**Background**

Builders of welding cells buy a robot arm and fit it behind their own fence, on their own plinth, beside their own fixtures. Many now weld frames too long for a small arm. They need a floor-mounted six-axis arc-welding robot that comes complete with wire feeder, collision sensor and torch. The control cabinet and the welding power source stand apart.

**Goals**

- Carry 6 kg at the tool flange, torch included, at a reach of 1.8 m from the base axis to the wrist centre.
- Hold tool moments of 12 N m about the wrist's bending axis and 6 N m about the flange axis.
- Turn at least 150 degrees each way about the base.
- Move the three main axes at 150 degrees/s or more and the three wrist axes at 300 degrees/s or more.
- Return to a taught point within 0.1 mm either way.
- Know its position at switch-on without a homing run, and hold its pose if the supply fails.

**Constraints**

- 300 robots a year.
- Mass with welding gear: 170 kg at most.
- Plinth: four M16 anchors on a 300 mm square. Tool face: ISO 9409-1-40-4-M6.
- Supply: 220 V, 3 kVA.
- Welding: 350 A air-cooled torch with a Euro central connector; shielding gas at 2 bar. Wire, gas and current arrive from the power source. Nothing at welding voltage may touch the arm.
- Protection: IP54, among spatter and grinding dust.
- Mechanical end stops on the three main axes must hold against full drive force and stop a runaway at top speed.
- Cables along the arm stay on one side, so that the other can pass close to fixtures.
- The maker is a machine-building shop. Its volume does not carry permanent moulds or dies, and its boring head stops at 100 mm diameter.

## Design

**What 1.8 m asks of the joints**

The shoulder axis J2 stands 160 mm in front of the base axis J1. The lower arm is 845 mm long, and the wrist centre lies 800 mm along the forearm with an 80 mm offset. Straightened, that gives 160 + 845 + √(800² + 80²) = 1,809 mm.

The worst case is the arm held out level, with the 6 kg centred 0.2 m beyond the wrist centre, where it makes the brief's 12 N m. With estimated masses and levers from J2, the torque is 9.81 × (23 × 0.35 + 23 × 0.93 + 7 × 1.45 + 2 × 1.65 + 6 × 1.85), or about 530 N m. The same sum about the elbow axis J3 gives about 135 N m. Every kilogram beyond the shoulder counts, so the links there are aluminium. Base and turret are iron, because their weight does not load J2.

**Getting the harness through a turning base**

A motor on the J1 axis would be simplest, but the cables would then need a loop outside the base that follows 330 degrees of travel. I put the motor 95 mm off the axis instead. Its 23-tooth pinion drives a hollow 72-tooth gear and a hollow cycloidal reducer, about 102:1 in all. A fixed sleeve with a 39 mm bore carries six leads up the middle.

**Drives for the main axes**

J1 and J2 each have a 1.5 kW servo of 4.8 N m. On J2 a 161:1 cycloidal reducer gives 773 N m before losses; I rate it at 650 against the 530 needed. At 175 degrees/s the motor turns at 4,700 rpm, under its 5,000 limit. J3 has a 750 W servo at 105:1. Its reducer sets the rating, 167 N m against 135.

**A one-sided arm**

A forked shoulder would need a second bearing in line with the reducer. The reducer's own bearing can carry the arm from one side, so the lower arm bolts to the J2 output and the elbow hangs on the arm's inner face. This brings the forearm back into the plane of J1 and leaves the arm's outer face free for cables.

The lower arm is a hollow A356 casting, aged to T6, with walls of 9 to 10 mm. Its narrowest section is about 100 x 63 mm. If J2's full 1,900 N m peak acted there, bending stress would be about 35 MPa, against a yield of 185.

**Where the wrist motors go**

Motors behind the elbow would balance the forearm, but need concentric shafts, with their bearings, down its whole length. I put two 100 W servos in the wrist fork. They add only 0.62 × 9.81 × (0.70 + 0.63) = 8 N m at J3, and nothing but leads runs through the tube.

- J5 (bend) runs by belt and an 80:1 strain-wave reducer: 18 N m against 12 from the tool and about 1 from the wrist.
- J6 (flange) runs by belt, a mitre pair on the J5 axis and a 50:1 reducer: 7 N m against 6.
- J4 (roll) has a 200 W servo in the elbow, belted to a hollow 50:1 reducer: 33 N m.

The forearm's tilt at the nose is 9.81 × (7 × 0.37 + 2 × 0.6 + 6 × 0.78), or about 83 N m at rest. I estimate 260 in the fastest lift, more than the 187 that the J4 reducer's bearing may take. A separate 70 x 100 x 13 crossed roller bearing in the elbow's nose carries it.

**Welding current on a moving arm**

A feeder on the floor would push wire through several metres of moving conduit. On the elbow it costs about 7 × 9.81 × 0.93 = 64 N m at J2, but the torch cable is only 870 mm long.

The wire drive is live, so laminate rings and bushes separate it from its case, and a second set separates the feeder from the elbow. A laminate disc does the same between the tool flange and the torch with its sensor. A 30 x 3 mm copper bar carries 350 A to the torch socket at 3.9 A/mm². The collision sensor's contact opens the stop circuit.

**Stops that take the drive's force**

J1 has a dowelled steel dog that meets polyurethane pads on a post in the base: 1,200 N m at 172 mm is 7 kN. J2 and J3 have buffers on lugs cast into the lower arm, which meet lugs on turret and elbow. They see 17 kN and 4.7 kN, and no buffer screw takes the blow.

**Cables and position**

A power trunk and a signal trunk run in clamps on the arm's outer face. At J2 and J3 they hang in open loops that bend more than they twist. Inside the base a slit rubber bush grips the leads, so J1's twist does not reach the connectors. Lithium cells keep the encoders counting while the cabinet is off. They sit on their own cover, so changing them leaves the harness alone.

**Making 300 sets**

Sand patterns suit this volume. Welded links would need jigs and stress relief, then the same machining. The lower arm's flanks lean 3 degrees, so that the pattern leaves the sand, and its core passes through openings in both hub walls. The seats of its output screws are cut 4 mm into the cast webs, since 2 mm would be thin stock on a casting 1 m long. Eight precision pilots exceed 100 mm, so they are milled under size and jig ground. Sheet covers, plates and gaskets are laser cut; shafts and hubs are turned. Servos, reducers, bearings, belts, connectors, wire drive, sensor and torch are bought.

**Assembly and service**

The turret is built with its reducer and lowered over the sleeve, whose 30 degree cone opens the lip seal. J2, the lower arm and the built elbow follow. The wrist is meshed and belted on the bench, then joined to the tube and the elbow. The harness goes in next; feeder and torch come last. Once its lid is off and its leads and hoses are parted, the feeder lifts off by four screws. A pair of reamed holes at each joint takes a gauge for setting zero.

**Check against the brief**

- Reach: met, 1,809 mm. Payload: met by calculation for the drives at full reach; the tilt that the reducers of J1, J2 and J3 may take is to be confirmed by their supplier.
- Tool moments: met by calculation for the drives, 18 and 7 N m rated against 13 and 6. The tilt that J6's slim reducer may take is to be confirmed by its supplier.
- Base travel: met, 165 degrees each way.
- Speeds: met by motor speed for each axis by itself, 175 degrees/s or more on the main axes and 330 or more on the wrist. J6 reaches 600 only at the motor's 5,000 rpm limit.
- Repeatability: missed when J1 reverses, otherwise to be tested. Play of 0.16 mm in J1's gear pair becomes 0.12 mm at full reach when J1 reverses. What J1's reducer adds is to be measured; a usual arcminute of lost motion would be 0.5 mm, so precise points must be taught and approached with J1 turning the same way. This stays open: before release the gear pair's play must be taken up, say by a split, sprung wheel, and the buyer asked whether one-way approach will do for the reducer's share.
- Position at switch-on: met by the battery-backed encoders. Holding on power loss: met by calculation; J2's 12 N m brake gives 1,930 N m through its reducer, and J5's 0.32 N m brake gives 26 N m against 13.
- Mass: met by estimate, 153 kg, to be weighed.
- Plinth, tool face and torch connector: met, with four 18 mm holes for M16 on a 300 mm square, four M6 threads on a 40 mm circle and a Euro central socket.
- Supply: 220 V met; 3 kVA to be measured, since the motors' ratings add up to 4.15 kW and must not all be drawn at once. The controller must be set to cap the robot's whole draw at 3 kVA, a limit that is not in the model yet and will slow moves that load every axis. It will also slow J2's quickest lift at full reach, where about 1,180 N m at 175 degrees/s would take 3.6 kW.
- Gas at 2 bar and insulation from the arm: to be tested.
- IP54: to be tested on the arm; missed on the feeder, whose ungasketed case is IP20. Before release its sliding lid, which cannot squeeze a gasket along front and ends, must give way to one screwed down on a flanged rim with a gasket, and the case's slots, holes and ports be sealed; how warm the feed motor then runs is to be tested. The rim has to be laid out first: the wire drive leaves sideways and passes the rear end with only 9 mm to spare.
- End stops: to be tested. I estimate 50 kN in a J1 runaway, which bends post and dog; both are then renewed. How far they give, and what a runaway does to the cast lugs of J2 and J3, which cannot be renewed alone, must be worked out first.
- Cables on one side: met for the trunks along the arm. The torch cable is drawn bowed to that side too; how far J4 swings it across is to be worked out.

Two weak spots remain. Programs must not take J4, J5 and J6 to their ends together, because the torch cable is too short for that; it must be lengthened, or the controller given a combined limit for the three, which it does not have yet. The first castings need sectioning for shrinkage in turret, motor cover and belt covers, and the machining stock is thin on base, turret and elbow: down to 1.6 mm under the battery cover, 1.5 mm under the harness bracket and 0.7 mm under the elbow's hatch. Set deeper, the battery would crowd the harness and the hatch's seat would cut into the room of J3's reducer, so both seats have to be laid out anew. The turret's deck has to be cast thicker. The model still has this thin stock, the short torch cable, the play in J1's gear pair, and the feeder's sliding lid and unsealed case.

design.py (build123d, millimetres) builds the pieces and their assembly, and ends with product, the parts list, where each made piece names the folder of its shop programs. Its other words: bodies: what moves as one, the first standing still; joins: how the copies of a body hold; joints: a tree, each at 0 in the pose drawn; couples: gears, screws, belts and cables; cables: drawn only; order: each copy with the way it comes from, and how far; show: about six seconds of the product at work; stands: false if it is held, hung or bolted down; mounted: what a wall, door or bench holds; yearly: how many are made in a year; spec: the ratings, loads, sizes and flows of such a product; drives: what moves each axis; tools: tool points with their payload; unit: two parts of one bought reducer or screw; tolerances: datums, sizes and fits that matter, by piece. Part 1 of 5:

FILE: design.py
"""Six-axis arc-welding robot: 6 kg payload, 1.8 m reach, with wire feeder, collision sensor and torch."""

import functools
import math
from typing import NamedTuple

from build123d import *


# ---------------------------------------------------------------- kinds of size
# A side ("+Z", "-Y" ...) is the way a face looks and its level is where it lies on that axis.
# A spot gives the other two coordinates, in the order x, y, z.
# An outline is a taut band round circles (u, v, r), anticlockwise; a negative r is a hollow.
class Holes(NamedTuple):
    """Like holes that start at one level. kind: drill, tap, tap through, ream or dowel (reamed blind). sink: (d, height) cleared above. fine: a fine pitch."""
    side: str
    level: float
    spots: list
    d: float
    depth: float
    kind: str = "drill"
    sink: tuple = ()
    fine: float = 0

    @property
    def pitch(self):
        return self.fine or PITCH[self.d]

    @property
    def tap_drill(self):
        return round(self.d - self.pitch + 0.01, 1)

    @property
    def ream_drill(self):
        return round(self.d - 0.2, 1)


class Bore(NamedTuple):
    """A round seat from its mouth to its floor. A fit is H7 and has a lead-in chamfer."""
    side: str
    spot: tuple
    d: float
    mouth: float
    floor: float
    fit: bool = False


class Flat(NamedTuple):
    """A milled pad: all within the outline is cleared for a height above its level."""
    side: str
    level: float
    outline: list
    height: float


class Servo(NamedTuple):
    square: float
    can: float
    flange: float
    pilot: float
    pilot_h: float
    bolts: list
    hole: float
    shaft: float
    shaft_l: float
    stator_l: float
    brake_l: float
    encoder_l: float
    plug: float
    plug_h: float


class Reducer(NamedTuple):
    """Heights run from the back of the case's flange toward the output face, but the pilot's runs the other way."""
    flange: float
    flange_h: float
    pilot: float
    pilot_h: float
    body: float
    body_h: float
    out: float
    out_h: float
    core: float
    case_bolts: list
    case_m: float
    out_bolts: list
    out_m: float


class Stop(NamedTuple):
    """A lug cast on the lower arm's near face, with a buffer on each flank. Its span runs from the joint's axis; root, top and level are y."""
    span: tuple
    half: float
    root: float
    top: float
    level: float
    buffer: tuple
    floor: float
    m: float


class Key(NamedTuple):
    """A parallel key, DIN 6885, and the depths of its keyways."""
    width: float
    length: float
    in_shaft: float
    in_hub: float


def polar(r, degrees, centre=(0, 0)):
    return (centre[0] + r * math.cos(math.radians(degrees)), centre[1] + r * math.sin(math.radians(degrees)))


def ring(pcd, count, start=0, centre=(0, 0)):
    return [polar(pcd / 2, start + 360 * k / count, centre) for k in range(count)]


def grid(us, vs):
    return [(u, v) for k, u in enumerate(us) for v in (vs if k % 2 == 0 else vs[::-1])]


def about(centre, spots):
    return [(centre[0] + s[0], centre[1] + s[1], *s[2:]) for s in spots]


def swung(angle, centre, spots):
    """The spots turned by an angle, about a centre."""
    return [(*polar(s[1], angle + 90, polar(s[0], angle, centre)), *s[2:]) for s in spots]


def oblong(u0, u1, v0, v1, r=0):
    return [(u0 + r, v0 + r, r), (u1 - r, v0 + r, r), (u1 - r, v1 - r, r), (u0 + r, v1 - r, r)]


def inset(outline, by):
    return [(u, v, r - by) for u, v, r in outline]


def corners(points):
    """The outline of a polygon; a third number rounds that corner."""
    outline = []
    for a, b, c in zip(points[-1:] + points[:-1], points, points[1:] + points[:1]):
        back, ahead = (Vector(p[0] - b[0], p[1] - b[1]).normalized() for p in (a, c))
        r = b[2] if len(b) > 2 else 0
        sine = ahead.cross(back).Z
        centre = Vector(b[0], b[1]) + (back + ahead) * (r / abs(sine) if r else 0)
        outline.append((centre.X, centre.Y, math.copysign(r, sine)))
    return outline


def belt_centres(belt_teeth, small, large):
    free = (belt_teeth - (small + large) / 2) * BELT_PITCH
    return (free + math.sqrt(free**2 - 2 * ((large - small) * BELT_PITCH / math.pi) ** 2)) / 4


# ---------------------------------------------------------------- general sizes
CENTRE = (0, 0)
PITCH = {3: 0.5, 4: 0.7, 5: 0.8, 6: 1, 8: 1.25, 10: 1.5}
CLEAR = {3: 3.4, 4: 4.5, 5: 5.5, 6: 6.6, 8: 9, 10: 11}
CAP_HEAD = {3: (5.5, 2.5), 4: (7, 3), 5: (8.5, 4), 6: (10, 5), 8: (13, 6), 10: (16, 8)}  # ISO 4762: head, key
FIT = 0.03  # comes off a spigot
PRESS = 0.02  # on the seat of a bearing's tight ring
FLOAT = 0.5  # axial room of a bearing that only steadies
NIP = 0.2  # a clamped bearing ring stands so far out of its seat, more than its width may fall short
RUN = 0.05  # a side, between the parts of a bought unit
LEAD_IN = 0.5
EDGE_BREAK, SHEET_BREAK, CAST_EDGE = 0.5, 0.25, 1  # on the machined, brushed and cast edges that a hand meets
WASHERS = {"M5": (10, 5.3, 1), "M6": (12, 6.4, 1.6), "M8": (16, 8.4, 1.6), "M10": (20, 10.5, 2), "large M6": (18, 6.4, 1.6)}  # ISO 7089; large: ISO 7093
CLINCH = {4: (5.4, 7.9, 2), 6: (8.7, 11, 4)}  # self-clinching nuts: hole, body and its height
LINK_DOWEL = (4, 10)  # ISO 8734; clocks the tube
DIAMOND_LAND, DIAMOND_WAIST = 1.5, 3.2  # the head of the pins of that size that clock fork and tool flange
DOWEL_SEAT = LINK_DOWEL[0] - PRESS  # the hole that holds it; the other is H7
TAG_T, TAG_L = 1, 16  # earth terminals
DRAFT = math.tan(math.radians(1.5))
GASKET, GASKET_GAP = 1, 0.8  # free and squeezed
CORD, GROOVE_W, GROOVE_H = 2, 2.7, 1.55  # O-rings
COVER_T = 2
BLEND = 8  # where the bodies of a casting meet

# ---------------------------------------------------------------- axes
SHOULDER = (-160, 370)
ARM_L = 845
ELBOW_OFFSET = 80
FOREARM_L = 800
FLANGE_L = 94
ARM_LEAN, FOREARM_DIP, WRIST_BEND = 46.5, 11.5, 38
ELBOW = polar(ARM_L, 90 - ARM_LEAN, SHOULDER)
ROLL = (0, ELBOW_OFFSET)
J1_RANGE = 165
J2_RANGE = (-135, 75)  # from upright, backward positive
J3_RANGE = (-80, 170)  # from square to the lower arm, upward positive
OVERRUN = 1  # from the end of a range to the buffer

# ---------------------------------------------------------------- bought drives
SERVO_130 = Servo(130, 122, 12, 110, 5, ring(145, 4, 45), 9, 22, 32, 124, 44, 28, 24, 30)
SERVO_80 = Servo(80, 80, 8, 70, 5, ring(90, 4, 45), 6.6, 19, 32, 96, 38, 26, 14, 14)
SERVO_60 = Servo(60, 60, 7, 50, 3, ring(70, 4, 45), 5.5, 14, 30, 64, 32, 22, 12, 12)
SERVO_40 = Servo(40, 40, 5, 30, 2.5, ring(46, 4, 45), 3.4, 8, 20, 44, 28, 18, 10, 10)
KEYS = {8: Key(2, 8, 1.2, 1), 14: Key(5, 10, 3, 2.3), 19: Key(6, 22, 3.5, 2.8), 22: Key(6, 22, 3.5, 2.8), 30: Key(5, 10, 3, 2.3)}  # by shaft; the 30 is hollow
KEY_AT, KEY_FROM_TIP = 19, 7  # the key's middle: from a geared servo's flange, from the tip of a shaft for a pulley or mitre gear
KEYED = (SERVO_130, SERVO_80)
SHAFT_COLLAR = 6
J1 = Reducer(222, 14, 193, 12, 193, 39, 176, 48, 150, ring(208, 8, 22.5), 8, ring(150, 9), 10)
J2 = Reducer(208, 18, 178, 14, 178, 54, 150, 66, 140, ring(192, 12), 8, ring(122, 12, 15), 10)
J3 = Reducer(145, 18, 120, 11, 120, 40, 105, 50, 96, ring(133, 12, 15), 6, ring(78, 8, 22.5), 8)
J4 = Reducer(90, 17, 66, 10, 72, 20, 70, 34, 58, ring(82, 12, 15), 3, ring(56, 8, 22.5), 4)
J5 = Reducer(90, 7.5, 24, 2, 74, 14, 70, 20.5, 58, ring(82, 12, 15), 3, ring(45, 4, 45), 5)
J6 = Reducer(56, 28, 36, 4, 42, 30, 42, 36, 36, ring(49, 6, 30), 3, ring(16, 4, 45), 4)
J5_BEARINGS = (-J5.pilot_h, 9.5)  # on each side of its wave generator
J6_DOWEL_CIRCLE, J6_DOWEL_ANGLE = 32, 45
J6_DOWELS = ring(J6_DOWEL_CIRCLE, 2, J6_DOWEL_ANGLE)
INPUT_HUB, INPUT_HUB_L, INPUT_GEAR, INPUT_L = 36, 30, 20, 56  # input gears of J2 and J3
BELT_PITCH, BELT_W, BELT_T = 3, 6, 1.3  # HTD 3M
PULLEY_L, PULLEY_FACE, PULLEY_SCREW = 16, 7.5, 12.8
WRIST_TEETH, ROLL_MOTOR_TEETH, ROLL_TEETH = 30, 32, 48
J4_BELT, J5_BELT, J6_BELT = 71, 100, 145  # teeth
SHAFT_FLAT = 0.5
MITRE_TEETH, MITRE_BACK, MITRE_HUB, MITRE_SCREW = 20, 20, 16, 16.5  # module 1
BEARINGS = {"6811": (55, 72, 9), "7013": (70, 100, 13), "6809": (45, 58, 7), "688": (8, 16, 5)}
BALL_D, BALLS, ROLLER_D = 4.8, 20, 6  # of the open 6811 and the crossed roller 7013

# ---------------------------------------------------------------- base
FOOT, FOOT_H, FOOT_PAD, FOOT_WAIST = 170, 20, 95, 163
BASE_PARTING = 10
NECK_R, NECK_TOP = 113, 187
BASE_FLARE = [(0, BASE_PARTING), (150, BASE_PARTING), (150, FOOT_H - 1), (139, FOOT_H, 10), (132, 45), (0, 45)]
BASE_CONE = [(0, BASE_PARTING), (139.5, BASE_PARTING), (121, 128, 200), (120, 160, 4),
             (NECK_R + 1, 164), (NECK_R + 0.2, 176), (NECK_R - 0.1, NECK_TOP), (0, NECK_TOP)]
DECK_UNDER, J1_FACE = 142, 162
BASE_ROOM = [(0, 0), (126, 0), (126, FOOT_H), (108, DECK_UNDER, 10), (0, DECK_UNDER)]
BOX_HALF, BOX_INNER, BOX_TOP, BOX_END = 81, 66, 130, 230
BOX_FLOOR, BOX_ROOF = 17, 108
BOX_MOUTH, BOX_MIDDLE = oblong(-BOX_INNER, BOX_INNER, BOX_FLOOR, BOX_ROOF, 8), (BOX_FLOOR + BOX_ROOF) / 2
SLEEVE_D, SLEEVE_BORE, SLEEVE_FLANGE, SLEEVE_FLANGE_H, SLEEVE_L = 45, 39, 70, 5, 106
SLEEVE_SPIGOT, SLEEVE_SPIGOT_L = 48, 9
SLEEVE_TIP, SLEEVE_TIP_ANGLE = 41.5, 30  # ISO 6194-1 lead-in: it enters the shaft seal against the lip
SLEEVE_TIP_L = (SLEEVE_D - SLEEVE_TIP) / 2 / math.tan(math.radians(SLEEVE_TIP_ANGLE))
SLEEVE_BOLTS = ring(59, 3)
DRAIN, DRAIN_D, DRAIN_Z, DRAIN_MOUTH = (0, 29.5), 6, 150, 120.5  # grease passes the centre gear's open bearing and leaves by the far side
BASE_COVER_D, BASE_COVER_SEAT, BASE_COVER_BOLTS = 278, 5, ring(266, 6, 30)
PLATE_BOLTS = grid((-72.5, 72.5), (30, 70, 110))
BATTERY_HATCH, BATTERY_SEAT, BATTERY_COVER_BOLTS = (175, 70), -77.5, grid((-46, 46), (-24, 24))  # in the box's near side
BATTERY_COVER, BATTERY_WINDOW = oblong(-52, 52, -44, 44, 10), oblong(-40, 40, -35, 35, 5)
CRADLE, CRADLE_TOP = oblong(186, 228, -47, 47, 5), 156  # cast cheeks beside the stop post's pocket
POST_X, POST_HALF, POST_SEAT, POST_FOOT = (156, 228), 34, 126, 12
POST_BOLTS = grid((168, 216), (-22, 22))
BASE_HOLES = {
    "anchor": Holes("+Z", FOOT_H - 2, grid((-150, 150), (-150, 150)), 18, FOOT_H - 2, sink=(32, 3)),  # M16 on a 300 square
    "jack": Holes("-Z", 0, grid((-130, 130), (-112, 112)), 10, FOOT_H, "tap through"),
    "output": Holes("-Z", DECK_UNDER + 2, J1.out_bolts, 11, J1_FACE - DECK_UNDER - 2, sink=(18, 3)),
    "sleeve": Holes("+Z", J1_FACE - SLEEVE_FLANGE_H, SLEEVE_BOLTS, 4, 9, "tap"),
    "cover": Holes("-Z", BASE_COVER_SEAT, BASE_COVER_BOLTS, 4, 10, "tap"),
    "plate": Holes("+X", BOX_END, PLATE_BOLTS, 5, 11, "tap"),
    "battery cover": Holes("-Y", BATTERY_SEAT, about(BATTERY_HATCH, BATTERY_COVER_BOLTS), 4, -BATTERY_SEAT - BOX_INNER, "tap through"),
    "earth": Holes("-Z", DECK_UNDER + 2, [(40, 28)], 4, 6.5, "tap", (18, 3)),
    "post": Holes("+Z", POST_SEAT, POST_BOLTS, 10, POST_SEAT - BOX_ROOF, "tap through"),
    "drain": Holes("+Z", J1_FACE - SLEEVE_FLANGE_H, [DRAIN], DRAIN_D, J1_FACE - SLEEVE_FLANGE_H - DRAIN_Z),
    "drain way": Holes("+Y", DRAIN_MOUTH, [(0, DRAIN_Z)], 9, DRAIN_MOUTH - DRAIN[1]),
    "drain plug": Holes("+Y", DRAIN_MOUTH, [(0, DRAIN_Z)], 10, 10, "tap", fine=1),
}
BASE_BORES = {
    "case room": Bore("+Z", CENTRE, 200, NECK_TOP, J1_FACE + 5),
    "output pilot": Bore("+Z", CENTRE, J1.out, J1_FACE + 5, J1_FACE, True),
    "sleeve seat": Bore("+Z", CENTRE, SLEEVE_FLANGE, J1_FACE, J1_FACE - SLEEVE_FLANGE_H, True),
    "cable way": Bore("+Z", CENTRE, SLEEVE_SPIGOT, J1_FACE - SLEEVE_FLANGE_H, DECK_UNDER - 1, True),
    "cover seat": Bore("-Z", CENTRE, BASE_COVER_D + 2, 0, BASE_COVER_SEAT),
}
BASE_FLATS = {
    "post pocket": Flat("+Z", POST_SEAT, oblong(POST_X[0] - 11, BOX_END + 18, -POST_HALF, POST_HALF, 11), CRADLE_TOP - POST_SEAT + 1),
    "battery cover seat": Flat("-Y", BATTERY_SEAT, about(BATTERY_HATCH, inset(BATTERY_COVER, -1)), 4),
}
BASE_MOUTHS = {  # round edges that are broken: side, level, spots, diameter
    "cover seat": ("-Z", 0, [CENTRE], BASE_BORES["cover seat"].d),
    "anchor holes": ("-Z", 0, BASE_HOLES["anchor"].spots, BASE_HOLES["anchor"].d),
    "anchor seats": ("+Z", FOOT_H, BASE_HOLES["anchor"].spots, BASE_HOLES["anchor"].sink[0]),
    "anchor mouths": BASE_HOLES["anchor"][:4],
    "jack mouths": ("+Z", FOOT_H, BASE_HOLES["jack"].spots, BASE_HOLES["jack"].d),
}
V_RING_H, V_RING_W = 8, 6.5

# J1 end stop: the dowelled dog lands flat on a polyurethane pad on either side of a fixed post.
# A runaway at full speed also bends post and dog, at about 50 kN; both are then renewed.
POST_T, PAD_T = 16, 15
POST_OUTLINE = corners([(POST_X[0], POST_SEAT), (POST_X[1], POST_SEAT), (POST_X[1], 168, 8), (204, 168, 11), (180, 198, 5), (POST_X[0], 198, 4)])
PAD_OUTLINE = corners([(158, 149, 3), (198, 149, 3), (198, 175, 7), (187, 188, 7), (158, 188, 3)])  # it reaches up to the dog
PAD_BOLTS = [(168, 163), (187, 163)]
DOG_T, DOG_R, DOG_ROOT, DOG_SPREAD, DOG_DOWEL = 12, 134, 10, 21, (10, 20)
DOG_DOWEL_PLAY, DOG_DOWEL_POSITION = 0.05, 0.02  # in the turret, and of the holes in both pieces: any dog fits any turret
DOG_BOLTS = [polar(DOG_R, 180 + k * DOG_SPREAD) for k in (-1, 0, 1)]
DOG_DOWELS = [polar(DOG_R, 180 + k * DOG_SPREAD / 2) for k in (-1, 1)]
DOG_SIDE = swung(J1_RANGE + OVERRUN, CENTRE, [(POST_X[0], POST_T / 2 + PAD_T - 6, -6), (181, POST_T / 2 + PAD_T + 5, 5)])
DOG_OUTLINE = [(*DOG_BOLTS[0], DOG_ROOT), *DOG_SIDE, *[(x, -y, r) for x, y, r in DOG_SIDE[::-1]], (*DOG_BOLTS[-1], DOG_ROOT), (0, 0, DOG_ROOT + 1 - DOG_R)]

# connector plate, and behind it the plate that grips the harness; spots are y and z
PLATE_T, PLATE_OUTLINE = 4, oblong(-82, 82, 9, 129, 6)
SOCKET_PITCH = 68
SOCKETS = {"power": (-SOCKET_PITCH / 2, BOX_MIDDLE), "signal": (SOCKET_PITCH / 2, BOX_MIDDLE)}
SOCKET_CUT, SOCKET_BOLTS, SOCKET_FLANGE_T, SOCKET_H, SOCKET_BACK = (36, 66), grid((-16, 16), (-41.5, 41.5)), 4, 26, 14  # size 10B bulkhead housing
LEVER_SPAN, LEVER_CHEEK, LEVER_PIN = 57, (23, 25), 6  # the hood's two levers hook under its four pegs
LEVER_PIVOT, LEVER_GRIP, SOCKET_PEG = (18, 39), (50, 39), (14, 19)
MODULE_PITCH = 14.7  # its frame takes three single modules
GRIP_PLATE, GRIP, GRIP_STAND = oblong(-44, 44, BOX_FLOOR + 1.5, BOX_ROOF - 1.5, 6), (-8, BOX_MIDDLE), 80
EARTH_WAY = (-21, 97)
GRIP_BOLTS = [spot for socket in SOCKETS.values() for spot in ring(76, 2, 90, socket)]
PLATE_HOLES = {
    "socket": Holes("+Z", PLATE_T, [s for socket in SOCKETS.values() for s in about(socket, SOCKET_BOLTS)], 4, PLATE_T, "tap through"),
    "pillars": Holes("+Z", PLATE_T, GRIP_BOLTS, 5, PLATE_T, "tap through"),
}

# The encoders' battery and its board come out on the back of their own cover, and the harness stays as it lies
BOARD, BOARD_SIZE, BOARD_T, BOARD_BOLTS, BOARD_STAND = (21, 0), (62, 32), 1.6, grid((-27, 27), (-12, 12)), 8
BATTERY, BATTERY_SIZE, BATTERY_BOLTS = (-18, 0), (58, 38, 15), [(-15, 0), (15, 0)]
BOARD_INLET, BOARD_OUTLET = (-22, 4), (24, 4)
CELL_ROWS = (-10.5, 10.5)
BATTERY_HOLES = {name: Holes("-Z", 0, swung(90, spot, bolts), 3, PLATE_T, "tap through") for name, spot, bolts in (("holder", BATTERY, BATTERY_BOLTS), ("board", BOARD, BOARD_BOLTS))}

# ---------------------------------------------------------------- turret
SKIRT, J1_SEAT, GEAR_ROOF, DECK, J1_MOTOR_SEAT = 190, 210, 248, 270, 264
DRUM = [(0, SKIRT), (145, SKIRT), (145, 201, 3), (124, 216, 8), (123, DECK, 8), (0, DECK)]
DECK_FALL = [(-200, DECK - 200 * DRAFT), (0, DECK), (200, DECK - 200 * DRAFT), (0, DECK + 20)]  # the deck's draft
GEAR_MODULE, PINION_TEETH, WHEEL_TEETH, BACKLASH = 2, 23, 72, 0.08
J1_MOTOR_ANGLE = -72
J1_MOTOR = polar(GEAR_MODULE * (PINION_TEETH + WHEEL_TEETH) / 2, J1_MOTOR_ANGLE)
WHEEL_Z, WHEEL_W, WHEEL_BORE, WHEEL_BOLTS = 232, 12, 58, ring(74, 6)
PINION_W, PINION_L, PINION_HUB, PINION_WASHER = 16, 27, 38, (30, 2.5)
CENTRE_BEARINGS = (196, 247)
CENTRE_SEAL = (SLEEVE_D, 55, 4)
SEAL_Z = 258
BUSH_D, BUSH_Z, BUSH_T = 50, 264, 8  # guides the greased leads, which turn in it, and closes the sleeve
LANES = {"J1 power": (5.5, -12, 9), "J1 encoder": (14.5, -5.5, 6), "J2 power": (-6, -12, 9), "J2 encoder": (-14.5, -5, 6),  # x, y, d
         "power trunk": (8, 6, 16), "signal trunk": (-9, 6.5, 14)}
GEAR_ROOM_D, PINION_ROOM_D, GEAR_FLOOR = 160, 60, J1_SEAT + J1.pilot_h + 1
DISC_R, DISC_W, J2_SEAT, J2_MOTOR_SEAT = 113, 52, 34, -14
UPRIGHT = [(*SHOULDER, DISC_R), (-108, 232, 8), (-68, 232, 8), (-38, 296, -20)]
CHIN = [(0, [(-216, 294, 8), (-110, 234, 8), (-70, 234, 8), (-70, 294, 8)]),
        (-80, [(-84, 260, 5), (-80, 242, 5), (-70, 242, 5), (-70, 261, 5)])]
CHIN_NOTCHES = [about(SHOULDER, notch) for notch in ([(0, -96, 12), (-14, -120, 14)], [(48, -83, 10.5), (48, -77, 10.5)])]  # room for the lowest screws
J2_MOTOR_PAD = about(SHOULDER, oblong(-67, 67, -67, 67, 14))
J1_MOTOR_BOLTS = swung(J1_MOTOR_ANGLE, J1_MOTOR, SERVO_130.bolts)
J1_PAD = [(-36, -50, 12), (*J1_MOTOR_BOLTS[3], 12), (*J1_MOTOR_BOLTS[0], 12), (103, -20, 12)]
J1_BOSS = [(213, [(-14, -50, 12), (20, -119, 12), (66, -101, 12), (72, -20, 12)]), (241, J1_PAD), (DECK, J1_PAD)]
DOG_LUG = corners([(-166, SKIRT - 4, 1), (-120, SKIRT - 4, 1), (-120, 224, 1), (-146, 208, 8), (-166, 206, 4)])
REAR_RIB = corners([(120, SKIRT - 4, 1), (147, SKIRT - 4, 1), (147, 212, 8), (120, 230, 1)])
J2_STOP = Stop((91, 127), 26, 106, 55, 74, (28, 36, 20), 3, 5)
J2_LUG, LUG_W = [(84, 5, 5), (119, 5, 5), (103, 25, 5), (70, 38, 5)], 92  # along the arm, and back from the buffer's face
BRACKET_Y, BRACKET_T, BRACKET_SEAT, BRACKET_FOOT = 60, 3, DECK - 4, 34
BRACKET_X, BRACKET_BOLTS = (-13, 56), [(-3, 84), (44, 84)]
BRACKET_OUTLINE = [(56, 85, 10), (16, 103, 5), (2, 120, 5), (2, 164, 5), (-26, 164, 5), (-26, 13, 3), (BRACKET_X[0], 13)]
BRACKET_WINDOW = (-11, 28, 22)  # the bracket keeps the leads out of the arm's way
CLAMP, CLAMP_LANE, DECK_CLAMP = (53, 30, 13), 14.5, (86, 68)  # a half of a DIN 3015-3 twin clamp
CLAMP_PLATE = (52, 30, 3)  # its cover plate
TURRET_HOLES = {
    "J1 case": Holes("-Z", J1_SEAT, ring(208, 8, J1_MOTOR_ANGLE + 22.5), 8, 14, "tap"),
    "dog": Holes("-Z", SKIRT, DOG_BOLTS, 8, 11, "tap"),
    "dog dowel": Holes("-Z", SKIRT, DOG_DOWELS, DOG_DOWEL[0] + DOG_DOWEL_PLAY, DOG_DOWEL[1] - DOG_T + 1, "dowel"),
    "J1 motor": Holes("+Z", J1_MOTOR_SEAT, J1_MOTOR_BOLTS, 8, 12, "tap"),
    "bracket": Holes("+Z", BRACKET_SEAT, BRACKET_BOLTS, 6, 11, "tap"),
    "clamp": Holes("+Z", BRACKET_SEAT, [DECK_CLAMP], 8, 17, "tap"),
    "J1 grease": Holes("+Z", DECK, [(68, 12), (26, 43)], 8, DECK - GEAR_ROOF, "tap through", fine=1),
    "J2 case": Holes("-Y", 4, about(SHOULDER, J2.case_bolts), 9, J2_SEAT - 4, sink=(15, 70)),
    "J2 motor": Holes("-Y", J2_MOTOR_SEAT, about(SHOULDER, SERVO_130.bolts), 8, 16, "tap"),
    "J2 grease": Holes("-Y", 0, [polar(77, a, SHOULDER) for a in (90, 180)], 8, 14, "tap through", fine=1),
}
TURRET_BORES = {
    "J1 flange room": Bore("-Z", CENTRE, J1.flange + 2, SKIRT, J1_SEAT),
    "J1 pilot": Bore("-Z", CENTRE, J1.pilot, J1_SEAT, GEAR_FLOOR, True),
    "centre bearing": Bore("-Z", CENTRE, BEARINGS["6811"][1], GEAR_ROOF, SEAL_Z, True),
    "seal": Bore("-Z", CENTRE, CENTRE_SEAL[1], SEAL_Z, SEAL_Z + CENTRE_SEAL[2], True),
    "sleeve way": Bore("-Z", CENTRE, SLEEVE_D + 2, SEAL_Z + CENTRE_SEAL[2], DECK + 3),
    "bush seat": Bore("+Z", CENTRE, BUSH_D, DECK, BUSH_Z),
    "J1 motor pilot": Bore("+Z", J1_MOTOR, SERVO_130.pilot, J1_MOTOR_SEAT, J1_MOTOR_SEAT - 6, True),
    "pinion way": Bore("+Z", J1_MOTOR, 54, J1_MOTOR_SEAT - 6, GEAR_ROOF - 1),
    "J2 flange room": Bore("+Y", SHOULDER, J2.flange + 2, LUG_W, J2_SEAT),
    "J2 pilot": Bore("+Y", SHOULDER, J2.pilot, J2_SEAT, J2_SEAT - J2.pilot_h - 1, True),
    "J2 grease room": Bore("+Y", SHOULDER, 168, J2_SEAT - J2.pilot_h - 1, 14),
    "J2 motor pilot": Bore("-Y", SHOULDER, SERVO_130.pilot, J2_MOTOR_SEAT, J2_MOTOR_SEAT + 6, True),
    "J2 input way": Bore("-Y", SHOULDER, 70, J2_MOTOR_SEAT + 6, 15),
}
TURRET_FLATS = {
    "J1 motor seat": Flat("+Z", J1_MOTOR_SEAT, swung(J1_MOTOR_ANGLE, J1_MOTOR, oblong(-65.5, 74, -66, 66, 10.5)), 6),
    "bracket pad": Flat("+Z", BRACKET_SEAT, oblong(BRACKET_X[0] - 5, BRACKET_X[1] + 5, BRACKET_Y - 4, BRACKET_Y + BRACKET_FOOT + 5, 11), 3),
    "clamp pad": Flat("+Z", BRACKET_SEAT, about(DECK_CLAMP, oblong(-32, 36, -20, 22, 11)), 3),
}

# ---------------------------------------------------------------- lower arm: x runs from J2 to J3
ARM_PARTING, ARM_WALL, ARM_EDGE, HUB_EDGE = 124, 9, 15, 5
ARM_ROWS = [(10, 101, 172, 93), (125, 103, 173, 79), (240, 103, 170, 65), (360, 99, 164, 56),  # x, near y, far y, half width
            (480, 94, 157, 51), (600, 87, 150, 53), (715, 82, 146, 60), (830, 80, 145, 66)]
ARM_TIP = (ARM_L, 0)
J2_FACE, J3_SEAT = J2_SEAT + J2.out_h, 30
J3_FACE = J3_SEAT + J3.out_h
HUB_NEAR, HUB_FAR, HUB_R, HUB_ROOM, HUB_WEB = J2_FACE - 5, 178, 100, 74, J2_FACE + 19
HUB_CROWN = 93
RELIEF, HUB_RELIEF, TIP_RELIEF = 6, 45, 25  # grease room in the pilots' floors
TIP_NEAR, TIP_FAR, TIP_R, TIP_ROOM, TIP_WEB = J3_FACE - 4, 156, 71, 50, J3_FACE + 17
HUB_COVER_D, HUB_COVER_BOLTS = 174, ring(162, 6, 30)
TIP_COVER_D, TIP_COVER_BOLTS = 128, ring(115, 4, 45)
STOP_RIB = oblong(J2_STOP.span[1] - 9, J2_STOP.span[1], HUB_NEAR, 134, 4)  # backs the J2 lug
J3_STOP = Stop((74, 102), 14, 85, 65, 72, (24, 14, 12), 2, 3)  # its cast top clears the elbow's cast side by 3
CLAMP_PADS, CLAMP_PAD = [(340, 171), (480, 163)], oblong(-17, 17, -29, 29, 4)  # x and level on the far face
ARM_HOLES = {
    "J2 output": Holes("+Y", HUB_WEB - 4, J2.out_bolts, 11, HUB_WEB - 4 - J2_FACE, sink=(21, 5)),
    "J3 output": Holes("+Y", TIP_WEB - 4, about(ARM_TIP, J3.out_bolts), 9, TIP_WEB - 4 - J3_FACE, sink=(17, 5)),
    "J2 grease": Holes("+Y", HUB_WEB, ring(60, 2, 90), 8, HUB_WEB - J2_FACE - RELIEF, "tap through", fine=1),
    "J3 grease": Holes("+Y", TIP_WEB, ring(34, 2, 90, ARM_TIP), 8, TIP_WEB - J3_FACE - RELIEF, "tap through", fine=1),
    "hub cover": Holes("+Y", HUB_FAR, HUB_COVER_BOLTS, 4, 10, "tap"),
    "tip cover": Holes("+Y", TIP_FAR, about(ARM_TIP, TIP_COVER_BOLTS), 4, 10, "tap"),
    **{f"clamp {k + 1}": Holes("+Y", level, [(x, 0)], 8, 17, "tap through") for k, (x, level) in enumerate(CLAMP_PADS)},
}
ARM_BORES = {
    "J2 pilot": Bore("-Y", CENTRE, J2.out, HUB_NEAR, J2_FACE, True),
    "J3 pilot": Bore("-Y", ARM_TIP, J3.out, TIP_NEAR, J3_FACE, True),
}

# ---------------------------------------------------------------- elbow: origin on J3, the forearm toward -x
ELBOW_HALF, ELBOW_INNER, ELBOW_TOP, ELBOW_FRONT, ELBOW_REAR, ELBOW_EDGE = 62, 52, 170, -174, 22, 12
BELLY_SLOPE, BELLY_FROM = 28, (ELBOW_FRONT, 16)
ELBOW_BOX = corners([(ELBOW_FRONT, ELBOW_TOP + 1, 16), (*BELLY_FROM, 20), (*polar(150, -BELLY_SLOPE, BELLY_FROM), 16), (ELBOW_REAR + 18, 0, 16), (ELBOW_REAR + 18, ELBOW_TOP + 1, 16)])
COVER_BASE = [(0, 0, 72), (16, 48, 27), (-100, 40, 27)]
ELBOW_ROOM = corners([(-164, 162, 5), (-164, 24, 10), (-58, -33, 8), (13, 20, 8), (13, 162, 5)])
MOTOR_WELL = [(0, 0, 57), (-98, 39, 14)]
REAR_MOUTH, REAR_FOOT = oblong(-ELBOW_INNER, ELBOW_INNER, 92, 162, 5), 80
SIDE_WINDOW = oblong(-152, -90, 60, 146, 10)
SIDE_COVER, SIDE_BOLTS, JUNCTION = oblong(-161, -78, 48, 159, 8), grid((-155, -84), (56, 150)), (-116, 112)  # the plug clears the lower arm with the J3 buffer bottomed
SIDE_COVER_T, HOOD_H, HOOD_GLAND = 6, 45, 18
J3_LUG, J3_LUG_TOP = [(74, 4, 4), (100, 4, 4), (98, 19, 4), (72, 19, 4)], 78
REAR_COVER, REAR_COVER_T, REAR_BOLTS = oblong(-62, 62, 83, 169, 12), 4, grid((-57, 57), (98, 152))
BELLY = Pos(BELLY_FROM[0], 0, BELLY_FROM[1]) * Rot(0, 180 + BELLY_SLOPE, 0) * Pos(-80, 0, -2)  # the wiring hatch underneath
HATCH_HALF, HATCH_T = (44, 50), 10
HATCH = oblong(-HATCH_HALF[0], HATCH_HALF[0], -HATCH_HALF[1], HATCH_HALF[1], 9)
HATCH_FLATS = {"hatch seat": Flat("+Z", 0, inset(HATCH, -2), 3), "hatch": Flat("+Z", -11, oblong(-30, 16, -32, 32, 11), 11)}
HATCH_HOLES = Holes("+Z", 0, grid((-35, 28), (-41, 41)), 4, 11, "tap through")
NOSE_SEAT, J4_SEAT, J3_MOTOR_SEAT, J3_WALL, BARREL_D = -220, -180, -6, 20, 164
# A crossed roller bearing in the nose carries the forearm's tilt. The retainer clamps its outer ring; roll hub and roll spacer clamp the inner
NOSE_BEARING, NOSE_SHOULDERS = BEARINGS["7013"], (78, 91)
NOSE_END, NOSE_R, NOSE_ROOT_R = NOSE_SEAT - NOSE_BEARING[2] + NIP, 57, 61
NOSE_RETAINER_T, NOSE_BOLTS = 3, ring(106, 12, 15)
NOSE_ROOT, NOSE_RISE = ELBOW_FRONT + 2, (0, 0, 0, 0.5, 2, 5, 12)  # its top sweeps up into the box, in even steps from end to root
J4_MOTOR = (0, ELBOW_OFFSET + belt_centres(J4_BELT, ROLL_MOTOR_TEETH, ROLL_TEETH))
PILLAR_D, PILLAR_END, PILLARS = 14, -126, grid((-40, 40), (-18, 18))  # about the J4 motor
ROLL_PLATE_TOP = 33
ROLL_PLATE, ROLL_PLATE_T, ROLL_PULLEY_X = oblong(-48, 48, -31, ROLL_PLATE_TOP, 6), 6, -150  # the belt runs behind the side window
DRAW_SCREW = (PILLAR_END + ROLL_PLATE_T / 2, -34)  # tensions it; with the feeder's lid off, a key reaches it through case and shelf
RIB_X, RIB_TOP, RIB_HALF = (-140, -10), 174, 48
FEED_LEAD = (-90, 42)
COVER_BOLTS = [(65, -11), (33, -57), (-28, -60), (-98, 8), (-70, 63), (24, 67)]
COVER_H, COVER_WALL, COVER_FOOT, COVER_EDGE = 186, 4, 8, 9
COVER_ROWS = [(0, COVER_BASE), (62, [(0, 0, 70), (15, 45, 27), (-96, 38, 24)]), (120, [(0, 0, 68), (14, 42, 27), (-74, 29, 24)]),
              (150, [(0, 0, 67), (13.5, 40.5, 27), (-62, 24, 24)]), (COVER_H, [(0, 0, 66), (13, 39, 27), (-52, 20, 24)])]
ELBOW_HOLES = {
    "J3 case": Holes("+Y", J3_SEAT, J3.case_bolts, 6, 14, "tap"),
    "side cover": Holes("+Y", ELBOW_HALF, SIDE_BOLTS, 4, ELBOW_HALF - ELBOW_INNER, "tap through"),
    "J3 motor": Holes("-Y", J3_MOTOR_SEAT, SERVO_80.bolts, 6, 14, "tap"),
    "J3 grease": Holes("-Y", J3_MOTOR_SEAT, ring(92, 2, 90), 8, J3_WALL, "tap through", fine=1),
    "motor cover": Holes("-Y", -ELBOW_HALF, COVER_BOLTS, 4, 12, "tap"),
    "J4 case": Holes("-X", J4_SEAT, about(ROLL, J4.case_bolts), 3, 9, "tap"),
    "nose retainer": Holes("-X", NOSE_END, about(ROLL, NOSE_BOLTS), 3, 8, "tap"),
    "rear cover": Holes("+X", ELBOW_REAR, REAR_BOLTS, 4, 10, "tap"),
    "pillar": Holes("+X", PILLAR_END, about(J4_MOTOR, PILLARS), 5, 13, "tap"),
    "feeder": Holes("+Z", RIB_TOP, grid(RIB_X, (-38, 38)), 6, 14, "tap through"),
    "feeder lead": Holes("+Z", ELBOW_TOP + 1, [FEED_LEAD], 10, 10),
    "draw screw": Holes("+Z", ELBOW_TOP - 1.5, [DRAW_SCREW], CLEAR[3], 8, sink=(7, 3)),
    "earth": Holes("-Y", J3_MOTOR_SEAT - 1, [(-66, 26)], 4, 6.5, "tap", (18, 3)),
}
ELBOW_BORES = {
    "J3 flange room": Bore("+Y", CENTRE, J3.flange + 3, ELBOW_HALF, J3_SEAT),
    "J3 pilot": Bore("+Y", CENTRE, J3.pilot, J3_SEAT, J3_SEAT - J3.pilot_h - 0.5, True),
    "J3 grease room": Bore("+Y", CENTRE, 104, J3_SEAT - J3.pilot_h - 0.5, J3_MOTOR_SEAT + J3_WALL),
    "J3 motor seat": Bore("-Y", CENTRE, 112, J3_MOTOR_SEAT - 3, J3_MOTOR_SEAT),
    "J3 motor pilot": Bore("-Y", CENTRE, SERVO_80.pilot, J3_MOTOR_SEAT, J3_MOTOR_SEAT + J3_WALL + 1, True),
    "nose bearing": Bore("-X", ROLL, NOSE_BEARING[1], NOSE_END, NOSE_SEAT, True),
    "J4 room": Bore("-X", ROLL, NOSE_SHOULDERS[1], NOSE_SEAT, J4_SEAT),
    "J4 pilot": Bore("-X", ROLL, J4.pilot, J4_SEAT, -163, True),
}
J4_SHAFT, J4_HOLLOW, J4_SHAFT_L = 30, 21, 46
ROLL_SLEEVE = (20, 17, 34, 3, 85)  # outside, bore, flange, its height, length
ROLL_PILOT, ROLL_PILOT_END = J4_HOLLOW - 0.1, 23  # centres it in the reducer's output, clear of the input shaft

# ---------------------------------------------------------------- forearm: hub and tube along z, toward the wrist
ROLL_HUB_X = J4_SEAT - J4.out_h
ROLL_HUB_D, ROLL_HUB_NECK, ROLL_HUB_L, ROLL_HUB_SPIGOT = 98, 23, 31, 68
ROLL_SPACER_T, ROLL_WAY = ROLL_HUB_X - NOSE_SEAT, 26
ROLL_HUB_SHOULDER = ROLL_SPACER_T + NOSE_BEARING[2]
COLLAR_D, COLLAR_L, COLLAR_BOLTS = 110, 22, ring(86, 8, 22.5)
TUBE_D, TUBE_BORE, TUBE_FLANGE, TUBE_FLANGE_L, TUBE_SPIGOT, TUBE_BOLTS = 65, 52, 88, 10, 60, ring(76, 8)
TUBE_DOWEL_ANGLE = 22.5
COLLAR_DOWEL, TUBE_DOWEL = polar(45, 180), polar(38, TUBE_DOWEL_ANGLE)
SPIGOT_L = 3
FORK_L = 215
TUBE_X = ROLL_HUB_X - ROLL_HUB_L
TUBE_L = FOREARM_L - FORK_L + TUBE_X
ROLL_HUB_HOLES = {
    "output": Holes("+Z", 17, J4.out_bolts, 4.5, 17 - ROLL_SPACER_T, sink=(8, 11)),
    "collar": Holes("+Z", ROLL_HUB_L, COLLAR_BOLTS, 6, ROLL_HUB_L - ROLL_HUB_NECK, "tap through"),
    "dowel": Holes("+Z", ROLL_HUB_L, [COLLAR_DOWEL], DOWEL_SEAT, LINK_DOWEL[1] / 2, "dowel"),
}
ROLL_SPACER_HOLES = Holes("+Z", ROLL_SPACER_T, J4.out_bolts, 4.5, ROLL_SPACER_T)
TUBE_HOLES = {
    "collar": Holes("+Z", COLLAR_L, COLLAR_BOLTS, 6.6, COLLAR_L),
    "flange": Holes("-Z", TUBE_L - TUBE_FLANGE_L, TUBE_BOLTS, 5.5, TUBE_FLANGE_L),
    "driver": Holes("-Z", 0, TUBE_BOLTS, 6, COLLAR_L),  # a long bit reaches the fork's screws through these
    "hub dowel": Holes("-Z", 0, [COLLAR_DOWEL], LINK_DOWEL[0], LINK_DOWEL[1] / 2 + 1, "dowel"),
    "fork dowel": Holes("+Z", TUBE_L, [TUBE_DOWEL], LINK_DOWEL[0], LINK_DOWEL[1] / 2 + 1, "dowel"),
}

# ---------------------------------------------------------------- wrist: origin on J5, the flange toward -x
FORK_R, FORK_HALF_H, FORK_HALF_W, FORK_GAP, FORK_THROAT, THROAT_R = 50, 43, 44, 31, 76, 10
EAR_AT, EAR_R = 55, 6
EARS = [polar(EAR_AT, a) for a in (90, 180, 270)]
FORK_POCKET, FORK_FLOOR = oblong(81, 199, -33, 33, 8), -36
FORK_WINDOW = oblong(82.5, 196, -22, 22, 7)
J5_MOTOR = (belt_centres(J5_BELT, WRIST_TEETH, WRIST_TEETH), 0)
J6_MOTOR = (belt_centres(J6_BELT, WRIST_TEETH, WRIST_TEETH), 0)
WRIST_PLATE, WRIST_PLATE_T, WRIST_PLATE_BOLTS = oblong(-21, 21, -34, 34, 4), 3, grid((-11, 11), (-28, 28))
TENSION = 3  # travel of the motor plates' slots
J5_SEAT, PULLEY_Y = -39, 49
J5_BACK = J5_SEAT - J5.flange_h
PANEL, PANEL_T, PANEL_BOLTS = oblong(76.5, 211, -43, 43, 5), 1.5, grid((90, 192), (-38.5, 38.5))
WRIST_COVER_H, WRIST_COVER_WALL, WRIST_COVER_FOOT, WRIST_COVER_TAIL = 27, 3.5, 6, 8  # the cored inside clears the pulleys by 3.3
WRIST_COVER_SLOPES = {"pitch": 145, "twist": 194}
WRIST_BOSSES = grid((139, 204), (-36, 36))
RETAINER, RETAINER_BOLTS = (76, 54), ring(67, 4, 45)
FORK_HOLES = {
    "tube": Holes("+X", FORK_L, TUBE_BOLTS, 5, 12.5, "tap"),
    "dowel": Holes("+X", FORK_L, [(TUBE_DOWEL[0], -TUBE_DOWEL[1])], DOWEL_SEAT, LINK_DOWEL[1] / 2, "dowel"),
    "panel": Holes("+Z", FORK_HALF_H, PANEL_BOLTS, 3, 8, "tap"),
    "J5 case": Holes("-Y", J5_SEAT, J5.case_bolts, 3, -J5_SEAT - FORK_GAP, "tap through"),
    "J5 plate": Holes("-Y", -FORK_HALF_W, about(J5_MOTOR, WRIST_PLATE_BOLTS), 4, 14, "tap through"),
    "near cover": Holes("-Y", -FORK_HALF_W, EARS + WRIST_BOSSES, 3, 7, "tap"),
    "J6 plate": Holes("+Y", FORK_HALF_W, about(J6_MOTOR, WRIST_PLATE_BOLTS), 4, 14, "tap through"),
    "far cover": Holes("+Y", FORK_HALF_W, EARS + WRIST_BOSSES + RETAINER_BOLTS, 3, 7, "tap"),
}
FORK_BORES = {
    "J5 flange room": Bore("-Y", CENTRE, J5.flange + 1, -FORK_HALF_W, J5_SEAT),
    "J5 pilot": Bore("-Y", CENTRE, J5.body, J5_SEAT, 1 - FORK_GAP, True),
    "cheek bearing": Bore("+Y", CENTRE, BEARINGS["6809"][1], FORK_HALF_W, FORK_GAP - 1, True),  # its outer ring floats
    "tube pilot": Bore("+X", CENTRE, TUBE_SPIGOT, FORK_L, 195, True),
}
BODY_R, BODY_HALF, J6_SEAT, GEAR_WAY = 38, 29, -44, 23
BODY_OUTLINE = [(0, 0, BODY_R), (J6_SEAT + 2, 28, 2), (J6_SEAT + 2, -28, 2)]
J5_FACE = J5_BACK + J5.out_h
TRUNNION_BOLTS, TRUNNION_IN, TRUNNION_SHOULDER = ring(34, 4), 22, 49
CARTRIDGE_FROM, CARTRIDGE_END, CARTRIDGE_FLANGE = MITRE_BACK + 2, -J6_SEAT - J6.pilot_h, (30, 2)  # carries the J6 input shaft; from the J5 axis
GEAR_BEARINGS = (CARTRIDGE_FROM, CARTRIDGE_END - 5.5)
J6_FLOOR = CARTRIDGE_FLANGE[1] - CARTRIDGE_END
BODY_HOLES = {
    "output": Holes("+Y", 17, J5.out_bolts, 5.5, 17 - J5_FACE, sink=(9.5, BODY_HALF - 17)),
    "trunnion": Holes("+Y", BODY_HALF, TRUNNION_BOLTS, 3, 8, "tap"),
    "J6 case": Holes("-X", J6_SEAT, J6.case_bolts, 3, 8, "tap"),
    "grease way": Holes("+X", BODY_R, [CENTRE], 5, BODY_R - GEAR_WAY / 2 + 1),  # the mitre gears run in 8 ml of the reducers' grease
    "grease": Holes("+X", BODY_R, [CENTRE], 8, 10, "tap", fine=1),
}
BODY_BORES = {
    "J5 pilot": Bore("-Y", CENTRE, J5.out, -BODY_HALF, J5_FACE, True),
    "trunnion pilot": Bore("+Y", CENTRE, GEAR_WAY + 1, BODY_HALF, J5_FACE - 1, True),
    "J6 pilot": Bore("-X", CENTRE, J6.pilot, J6_SEAT, J6_FLOOR, True),
    "gear way": Bore("-X", CENTRE, GEAR_WAY, J6_FLOOR, -2, True),
}
TRUNNION_HOLES = {"screws": Holes("+Z", 10, TRUNNION_BOLTS, 3.4, 10, sink=(6, 5))}
WRIST_SHAFT, WRIST_COLLAR = 8, 10
CROSS_D = WRIST_SHAFT - 0.01  # ground, to slide through its bearings
SHAFT_END = PULLEY_Y + PULLEY_L

# ---------------------------------------------------------------- tool flange and torch: along z, away from the wrist
FLANGE_D, FLANGE_RECESS, FLANGE_BOLTS, FLANGE_DOWEL = 50, 25, ring(40, 4), [polar(20, 45)]  # ISO 9409-1-40-4-M6

FLANGE_T, FLANGE_FLOOR = FLANGE_L + J6_SEAT - J6.out_h, 4  # the recess is 6 deep over the screw heads
# The reducer's spigot centres the flange. One diamond pin, relieved toward the axis, drives it: 1.4 kN at peak torque, 160 MPa of shear
FLANGE_PIN_ANGLE = J6_DOWEL_ANGLE + 90
FLANGE_PIN = polar(J6_DOWEL_CIRCLE / 2, FLANGE_PIN_ANGLE)
FLANGE_HOLES = {
    "output": Holes("+Z", FLANGE_FLOOR, J6.out_bolts, 4.5, FLANGE_FLOOR),
    "dowel": Holes("+Z", FLANGE_T, FLANGE_DOWEL, 6, FLANGE_T + 2, "ream"),
    "tool": Holes("+Z", FLANGE_T, FLANGE_BOLTS, 6, FLANGE_T + 2, "tap through"),
    "drive": Holes("-Z", 0, [FLANGE_PIN], DOWEL_SEAT, LINK_DOWEL[1] / 2, "dowel"),
}
DISC_D, DISC_T, SENSOR_BOLTS = 61, 12, ring(52, 4, 22.5)
DISC_HOLES = {
    "flange": Holes("+Z", 4, FLANGE_BOLTS, 6.6, 4, sink=(12.5, DISC_T - 4)),
    "sensor": Holes("+Z", DISC_T, SENSOR_BOLTS, 4, DISC_T + SPIGOT_L, "tap through"),
}
DISC_DOWEL_HOLE = Holes("-Z", 0, FLANGE_DOWEL, 6.1, 6.5)  # blind: it shuts the dowel in, and leaves 5.5 of laminate under the sensor
SENSOR_D, SENSOR_FLANGE_T, SENSOR_L, STEM_D, STEM_GRIP = 44, 4, 50, 14, 12
HOLDER_KEY = Key(4, 10, 2.5, 1.8)  # clocks the holder on the stem, and the torch in the holder
HOLDER_AT, HOLDER_T, TORCH_OFFSET, TORCH_GRIP = 186, 14, 93, 16
HOLDER_OUTLINE = corners([(-21, -12, 3), (14, -12, 7), (22, -8, 7), (70, -8, 7), (78, -12, 7), (116, -12, 3),
                          (116, 12, 3), (78, 12, 7), (70, 8, 7), (22, 8, 7), (14, 12, 7), (-21, 12, 3)])
HOLDER_SLIT, HOLDER_BOLTS = 2, [(-13, HOLDER_T / 2), (TORCH_OFFSET + 14.5, HOLDER_T / 2)]
HOLDER_HOLES = {
    "clear": Holes("+Y", 8, HOLDER_BOLTS, 5.5, 8, sink=(9.5, 4)),
    "thread": Holes("+Y", -HOLDER_SLIT / 2, HOLDER_BOLTS, 5, 11, "tap through"),
}
HOLDER_BORES = {"stem": Bore("+Z", CENTRE, STEM_GRIP, HOLDER_T, -1, True), "torch": Bore("+Z", (TORCH_OFFSET, 0), TORCH_GRIP, HOLDER_T, -1, True)}
NECK_D, NECK_STRAIGHT, NECK_BEND, NECK_RADIUS, NECK_END = 14, 108, 30, 45, 16
NOZZLE_D, NOZZLE_L = 18, 68

# ---------------------------------------------------------------- wire feeder, placed as the elbow is
FEEDER_X, FEEDER_Y, FEEDER_FLOOR, FEEDER_H = (-208, 32), (-82, 70), 193, 165
FEEDER_L, FEEDER_W = FEEDER_X[1] - FEEDER_X[0], FEEDER_Y[1] - FEEDER_Y[0]
CASE_T, CASE_LIP, CASE_STRIP, LID_T, LID_R, LID_LAP = 2, 28, 62, 1.2, 24, 16
SHELF, SHELF_T, SHELF_Z = oblong(-196, 42, -86, 72, 6), 6, RIB_TOP + 3
SHELF_BUSH, SHELF_HOLE, SHELF_RING = (22, 3), 9, 22  # they insulate the whole feeder from the robot
FEEDER_FEET = grid((30, 229), (20, 136))  # these and the next from the case's front near corner
DRIVE_BOLTS = grid((90, 170), (65,))
LID_TOP_BOLTS = grid((50, 190), (FEEDER_W - CASE_STRIP + LID_LAP / 2,))
LID_EDGE, LID_TAB_Z, LID_TAB, LID_SLOT = 16, 12, (20, 8), 5  # two tabs hook into the case
WIRE, GAS = (-FEEDER_Y[0], 80), (112, 32)
ROLL_D, ROLL_PIN, ROLL_X = 36, 9, (88, 142)
LEAD_HOLE, DRIVER_HOLE = 10, 8
FEEDER_SPACER = (15, 6.4, FEEDER_FLOOR - SHELF_Z - SHELF_T)
# The wire drive is at welding voltage: a ring under its foot, an insulator whose neck passes both, and a bush in the rear end keep it from the case.
INSULATOR_D, INSULATOR_H, INSULATOR_NECK, INSULATOR_NECK_H, DRIVE_FOOT = 20, 8, 10, 14.5, 7
DRIVE_FLOOR = CASE_T + INSULATOR_H
DRIVE_TOP = DRIVE_FLOOR + DRIVE_FOOT + INSULATOR_H
WIRE_PORT, PORT_THREAD_L, PORT_NECK, PORT_BUSH, PORT_STAND, GAS_PORT = 24, 32, 31, 37, 3, 12
# Euro central torch connector, along z from the feeder's front. The plug is pushed in and drawn tight by an M33 x 2 union nut.
# Its gas spigot, the socket's hexagon and the screwed flange take the cable's twist to the case; none reaches the busbar.
EURO_THREAD, EURO_FACE, EURO_COLLAR, EURO_NECK, TORCH_PLUG_L = 33, 15, (30, 3), 24, 111
EURO_FLANGE, EURO_FLANGE_T, EURO_BOLTS = 76, 4, ring(64, 3)
UNION_NUT_D, UNION_NUT_SPAN = 50, (EURO_FLANGE_T + 1, EURO_FACE + 2 * EURO_COLLAR[1])
EURO_HEX, EURO_BUSH_L, EURO_SHOULDER, EURO_STEM, EURO_STEM_END = 26, 6, 20, 16, 35
GAS_ANGLE = math.degrees(math.atan2(WIRE[1] - GAS[1], GAS[0] - WIRE[0]))
PIN_ANGLE = GAS_ANGLE - 90
EURO_GAS, CABLE_GAS, EURO_PINS = polar(9, GAS_ANGLE), polar(4.5, GAS_ANGLE), [polar(10, PIN_ANGLE + a) for a in (-20, 20)]
GAS_SPIGOT, GAS_WAY, EURO_PIN, LINER_NUT, EURO_FLOOR, EURO_TAILS = 6, 4, 2, 9, 7, -13
GUIDE_TUBE = (5, 2, 60)  # outside, bore, length
NIPPLE_HOLE, NIPPLE_THREAD_L, NIPPLE_L = Holes("+Z", 0, [CENTRE], 6, 8.5, "tap through", (10, 2)), 4, 13
# The inlet clamps the copper busbar's rear ear, and a nut on a disc spring the front ear, metal to metal; no insulator carries that load.
BUSBAR_X, BUSBAR_T, BUSBAR_W, BUSBAR_EAR = 8, 3, 30, (-9, 45, 17)
BUSBAR_SPRING, BUSBAR_NUT = (31.5, 16.3, 1.75), (EURO_STEM, 24, 8)  # the spring is drawn flat, as 25 N m leave it
BUSBAR_L, GUIDE_END, PORT_NECK_L = FEEDER_L - EURO_SHOULDER - BUSBAR_X, BUSBAR_X + BUSBAR_T, BUSBAR_X + PORT_STAND
BUSBAR_HOLES = (EURO_STEM + 1, WIRE_PORT + 0.5)
BUSBAR_LEG = [(-BUSBAR_W / 2, 4 * BUSBAR_T, 0), (BUSBAR_W / 2, 4 * BUSBAR_T, 0), BUSBAR_EAR]
LID_NUT_HOLES = Holes("+Z", FEEDER_H, LID_TOP_BOLTS, CLINCH[4][0], CASE_T)
DRIVE_NUT_HOLES = Holes("-Z", 0, DRIVE_BOLTS, CLINCH[6][0], CASE_T)  # the feeder lifts off whole once its four foot screws are out
FLANGE_NUT_HOLES = Holes("+Z", CASE_T, about(WIRE, EURO_BOLTS), CLINCH[4][0], CASE_T)
LID_TAB_SLOTS = [(x - LID_TAB[0] / 2 - 0.5, x + LID_TAB[0] / 2 + 0.5, LID_TAB_Z - 0.5, LID_TAB_Z + LID_T + 0.5) for x, _ in LID_TOP_BOLTS]

# ---------------------------------------------------------------- mastering
# A reamed hole lies on each side of every joint; the two pins of a gauge enter both only at the axis's zero (J6: at 45 degrees).
ZERO_HOLE = Holes("+Z", 1, [CENTRE], 4, 6, "ream")
ZERO_BOSS, ZERO_BOSS_R, J1_ZERO, J5_ZERO = oblong(-63, -33, SKIRT - 12, 214, 8), 149, -109, -112
ZEROS = {  # the joint's axis and its spot; then level, radius and angle
    "Base": [("Z", CENTRE, 172, NECK_R + 0.5, J1_ZERO)],
    "Turret": [("Z", CENTRE, 199, ZERO_BOSS_R, J1_ZERO), ("Y", SHOULDER, 26, DISC_R - 0.5, 180)],
    "Lower arm": [("Y", CENTRE, 110, HUB_R, 90), ("Y", ARM_TIP, 90, TIP_R - 1, -90)],
    "Elbow housing": [("Y", CENTRE, 8, 74, 0), ("X", ROLL, -212, 58, 0)],
    "Forearm tube": [("Z", CENTRE, COLLAR_L / 2, COLLAR_D / 2, 0)],
    "Wrist fork": [("Y", CENTRE, 37.5, FORK_R, J5_ZERO)],
    "Wrist body": [("Y", CENTRE, 20, BODY_R + 0.5, J5_ZERO), ("X", CENTRE, 0, BODY_R, -90)],
    "Tool flange": [("Z", CENTRE, 6, FLANGE_D / 2, 225)],
}


# ---------------------------------------------------------------- features
def point(side, spot, level):
    u, v = spot[:2]
    return Vector({"X": (level, u, v), "Y": (u, level, v), "Z": (u, v, level)}[side[-1]])


def sign(side):
    return -1 if side[0] == "-" else 1


def on(side, spot, level, spin=0):
    """The place whose z looks toward that side."""
    return Plane(point(side, spot, level), point(side, (1, 0), 0), point(side, CENTRE, sign(side))).location * Rot(0, 0, spin)


def bends(outline):
    """For each circle of an outline: where the band meets it, its middle, where it leaves, the radius and the angle."""
    headings = []
    for a, b in zip(outline, outline[1:] + outline[:1]):
        headings.append(math.degrees(math.atan2(b[1] - a[1], b[0] - a[0]) - math.asin((b[2] - a[2]) / math.dist(a[:2], b[:2]))))
    found = []
    for (u, v, r), come, go in zip(outline, headings[-1:] + headings[:-1], headings):
        angle = (go - come) % 360 if r > 0 else -((come - go) % 360)
        found.append((*(polar(r, come - 90 + angle * f, (u, v)) for f in (0, 0.5, 1)), r, abs(angle)))
    return found


def band(outline, place):
    turns, edges = bends(outline), []
    for (meet, middle, leave, r, _), following in zip(turns, turns[1:] + turns[:1]):
        if r:
            edges.append(Edge.make_three_point_arc(place(meet), place(middle), place(leave)))
        edges.append(Edge.make_line(place(leave), place(following[0])))
    return Face(Wire(edges))


def sketch(axis, level, outline):
    return band(outline, lambda spot: point(axis, spot, level))


def prism(axis, outline, start, end, mode=Mode.ADD):
    return extrude(sketch(axis, start, outline), abs(end - start), dir=point(axis, CENTRE, end - start).normalized(), mode=mode)


def lofted(axis, rows, mode=Mode.ADD, ruled=True):
    return loft([sketch(axis, level, outline) for level, outline in rows], ruled=ruled, mode=mode)


def drafted(axis, outline, parting, *ends, mode=Mode.ADD):
    """A prism that narrows from the parting toward each end."""
    return lofted(axis, [(level, inset(outline, abs(level - parting) * DRAFT)) for level in sorted((parting, *ends))], mode)


def turned(profile, axis="Z", spot=CENTRE, mode=Mode.ADD):
    """Revolves corners (radius, level) about an axis through the spot."""
    section = band(corners(profile), lambda p: point(axis, (spot[0] + p[0], spot[1]), p[1]))
    return revolve(section, Axis(point(axis, spot, 0), point(axis, CENTRE, 1)), mode=mode)


def rods(d, start, end, axis="Z", spots=(CENTRE,), mode=Mode.ADD):
    with Locations(*[on(axis, spot, (start + end) / 2) for spot in spots]):
        Cylinder(d / 2, abs(end - start), mode=mode)


def pierce(d, start, end, axis="Z", spots=(CENTRE,)):
    rods(d, start, end, axis, spots, Mode.SUBTRACT)


def drill(*patterns):
    """Cuts the holes. A blind thread is drilled two pitches deeper."""
    for h in patterns:
        out = sign(h.side)
        pierce(h.d, h.level, h.level - out * h.depth, h.side, h.spots)
        if h.kind == "tap":
            pierce(h.tap_drill, h.level, h.level - out * (h.depth + 2 * h.pitch), h.side, h.spots)
        if h.kind == "dowel":
            pierce(h.ream_drill, h.level, h.level - out * (h.depth + 1), h.side, h.spots)
        if h.sink:
            pierce(h.sink[0], h.level, h.level + out * h.sink[1], h.side, h.spots)


def drill_points(*patterns):
    for h in patterns:
        with Locations(*[on(h.side, spot, h.level - sign(h.side) * h.depth) for spot in h.spots]):
            Cone(0, h.d / 2, 0.3 * h.d, align=(Align.CENTER, Align.CENTER, Align.MAX), mode=Mode.SUBTRACT)


def zero_places(piece):
    return [Plane(point(axis, polar(r, angle, spot), level), z_dir=point(axis, polar(1, angle), 0)).location for axis, spot, level, r, angle in ZEROS[piece]]


def zero_holes(piece):
    with Locations(*zero_places(piece)):
        drill(ZERO_HOLE)


def bore(*seats):
    for b in seats:
        r = b.d / 2
        mouth = [(r, b.mouth - sign(b.side) * LEAD_IN), (r + LEAD_IN, b.mouth)] if b.fit else [(r, b.mouth)]
        turned([(0, b.floor), (r, b.floor), *mouth, (0, b.mouth)], b.side, b.spot, Mode.SUBTRACT)


def level_off(*pads):
    for f in pads:
        prism(f.side, f.outline, f.level, f.level + sign(f.side) * f.height, Mode.SUBTRACT)


def end_edges(part, axis, *ends):
    return [e for k in ends for e in part.faces().sort_by(axis)[k].edges()]
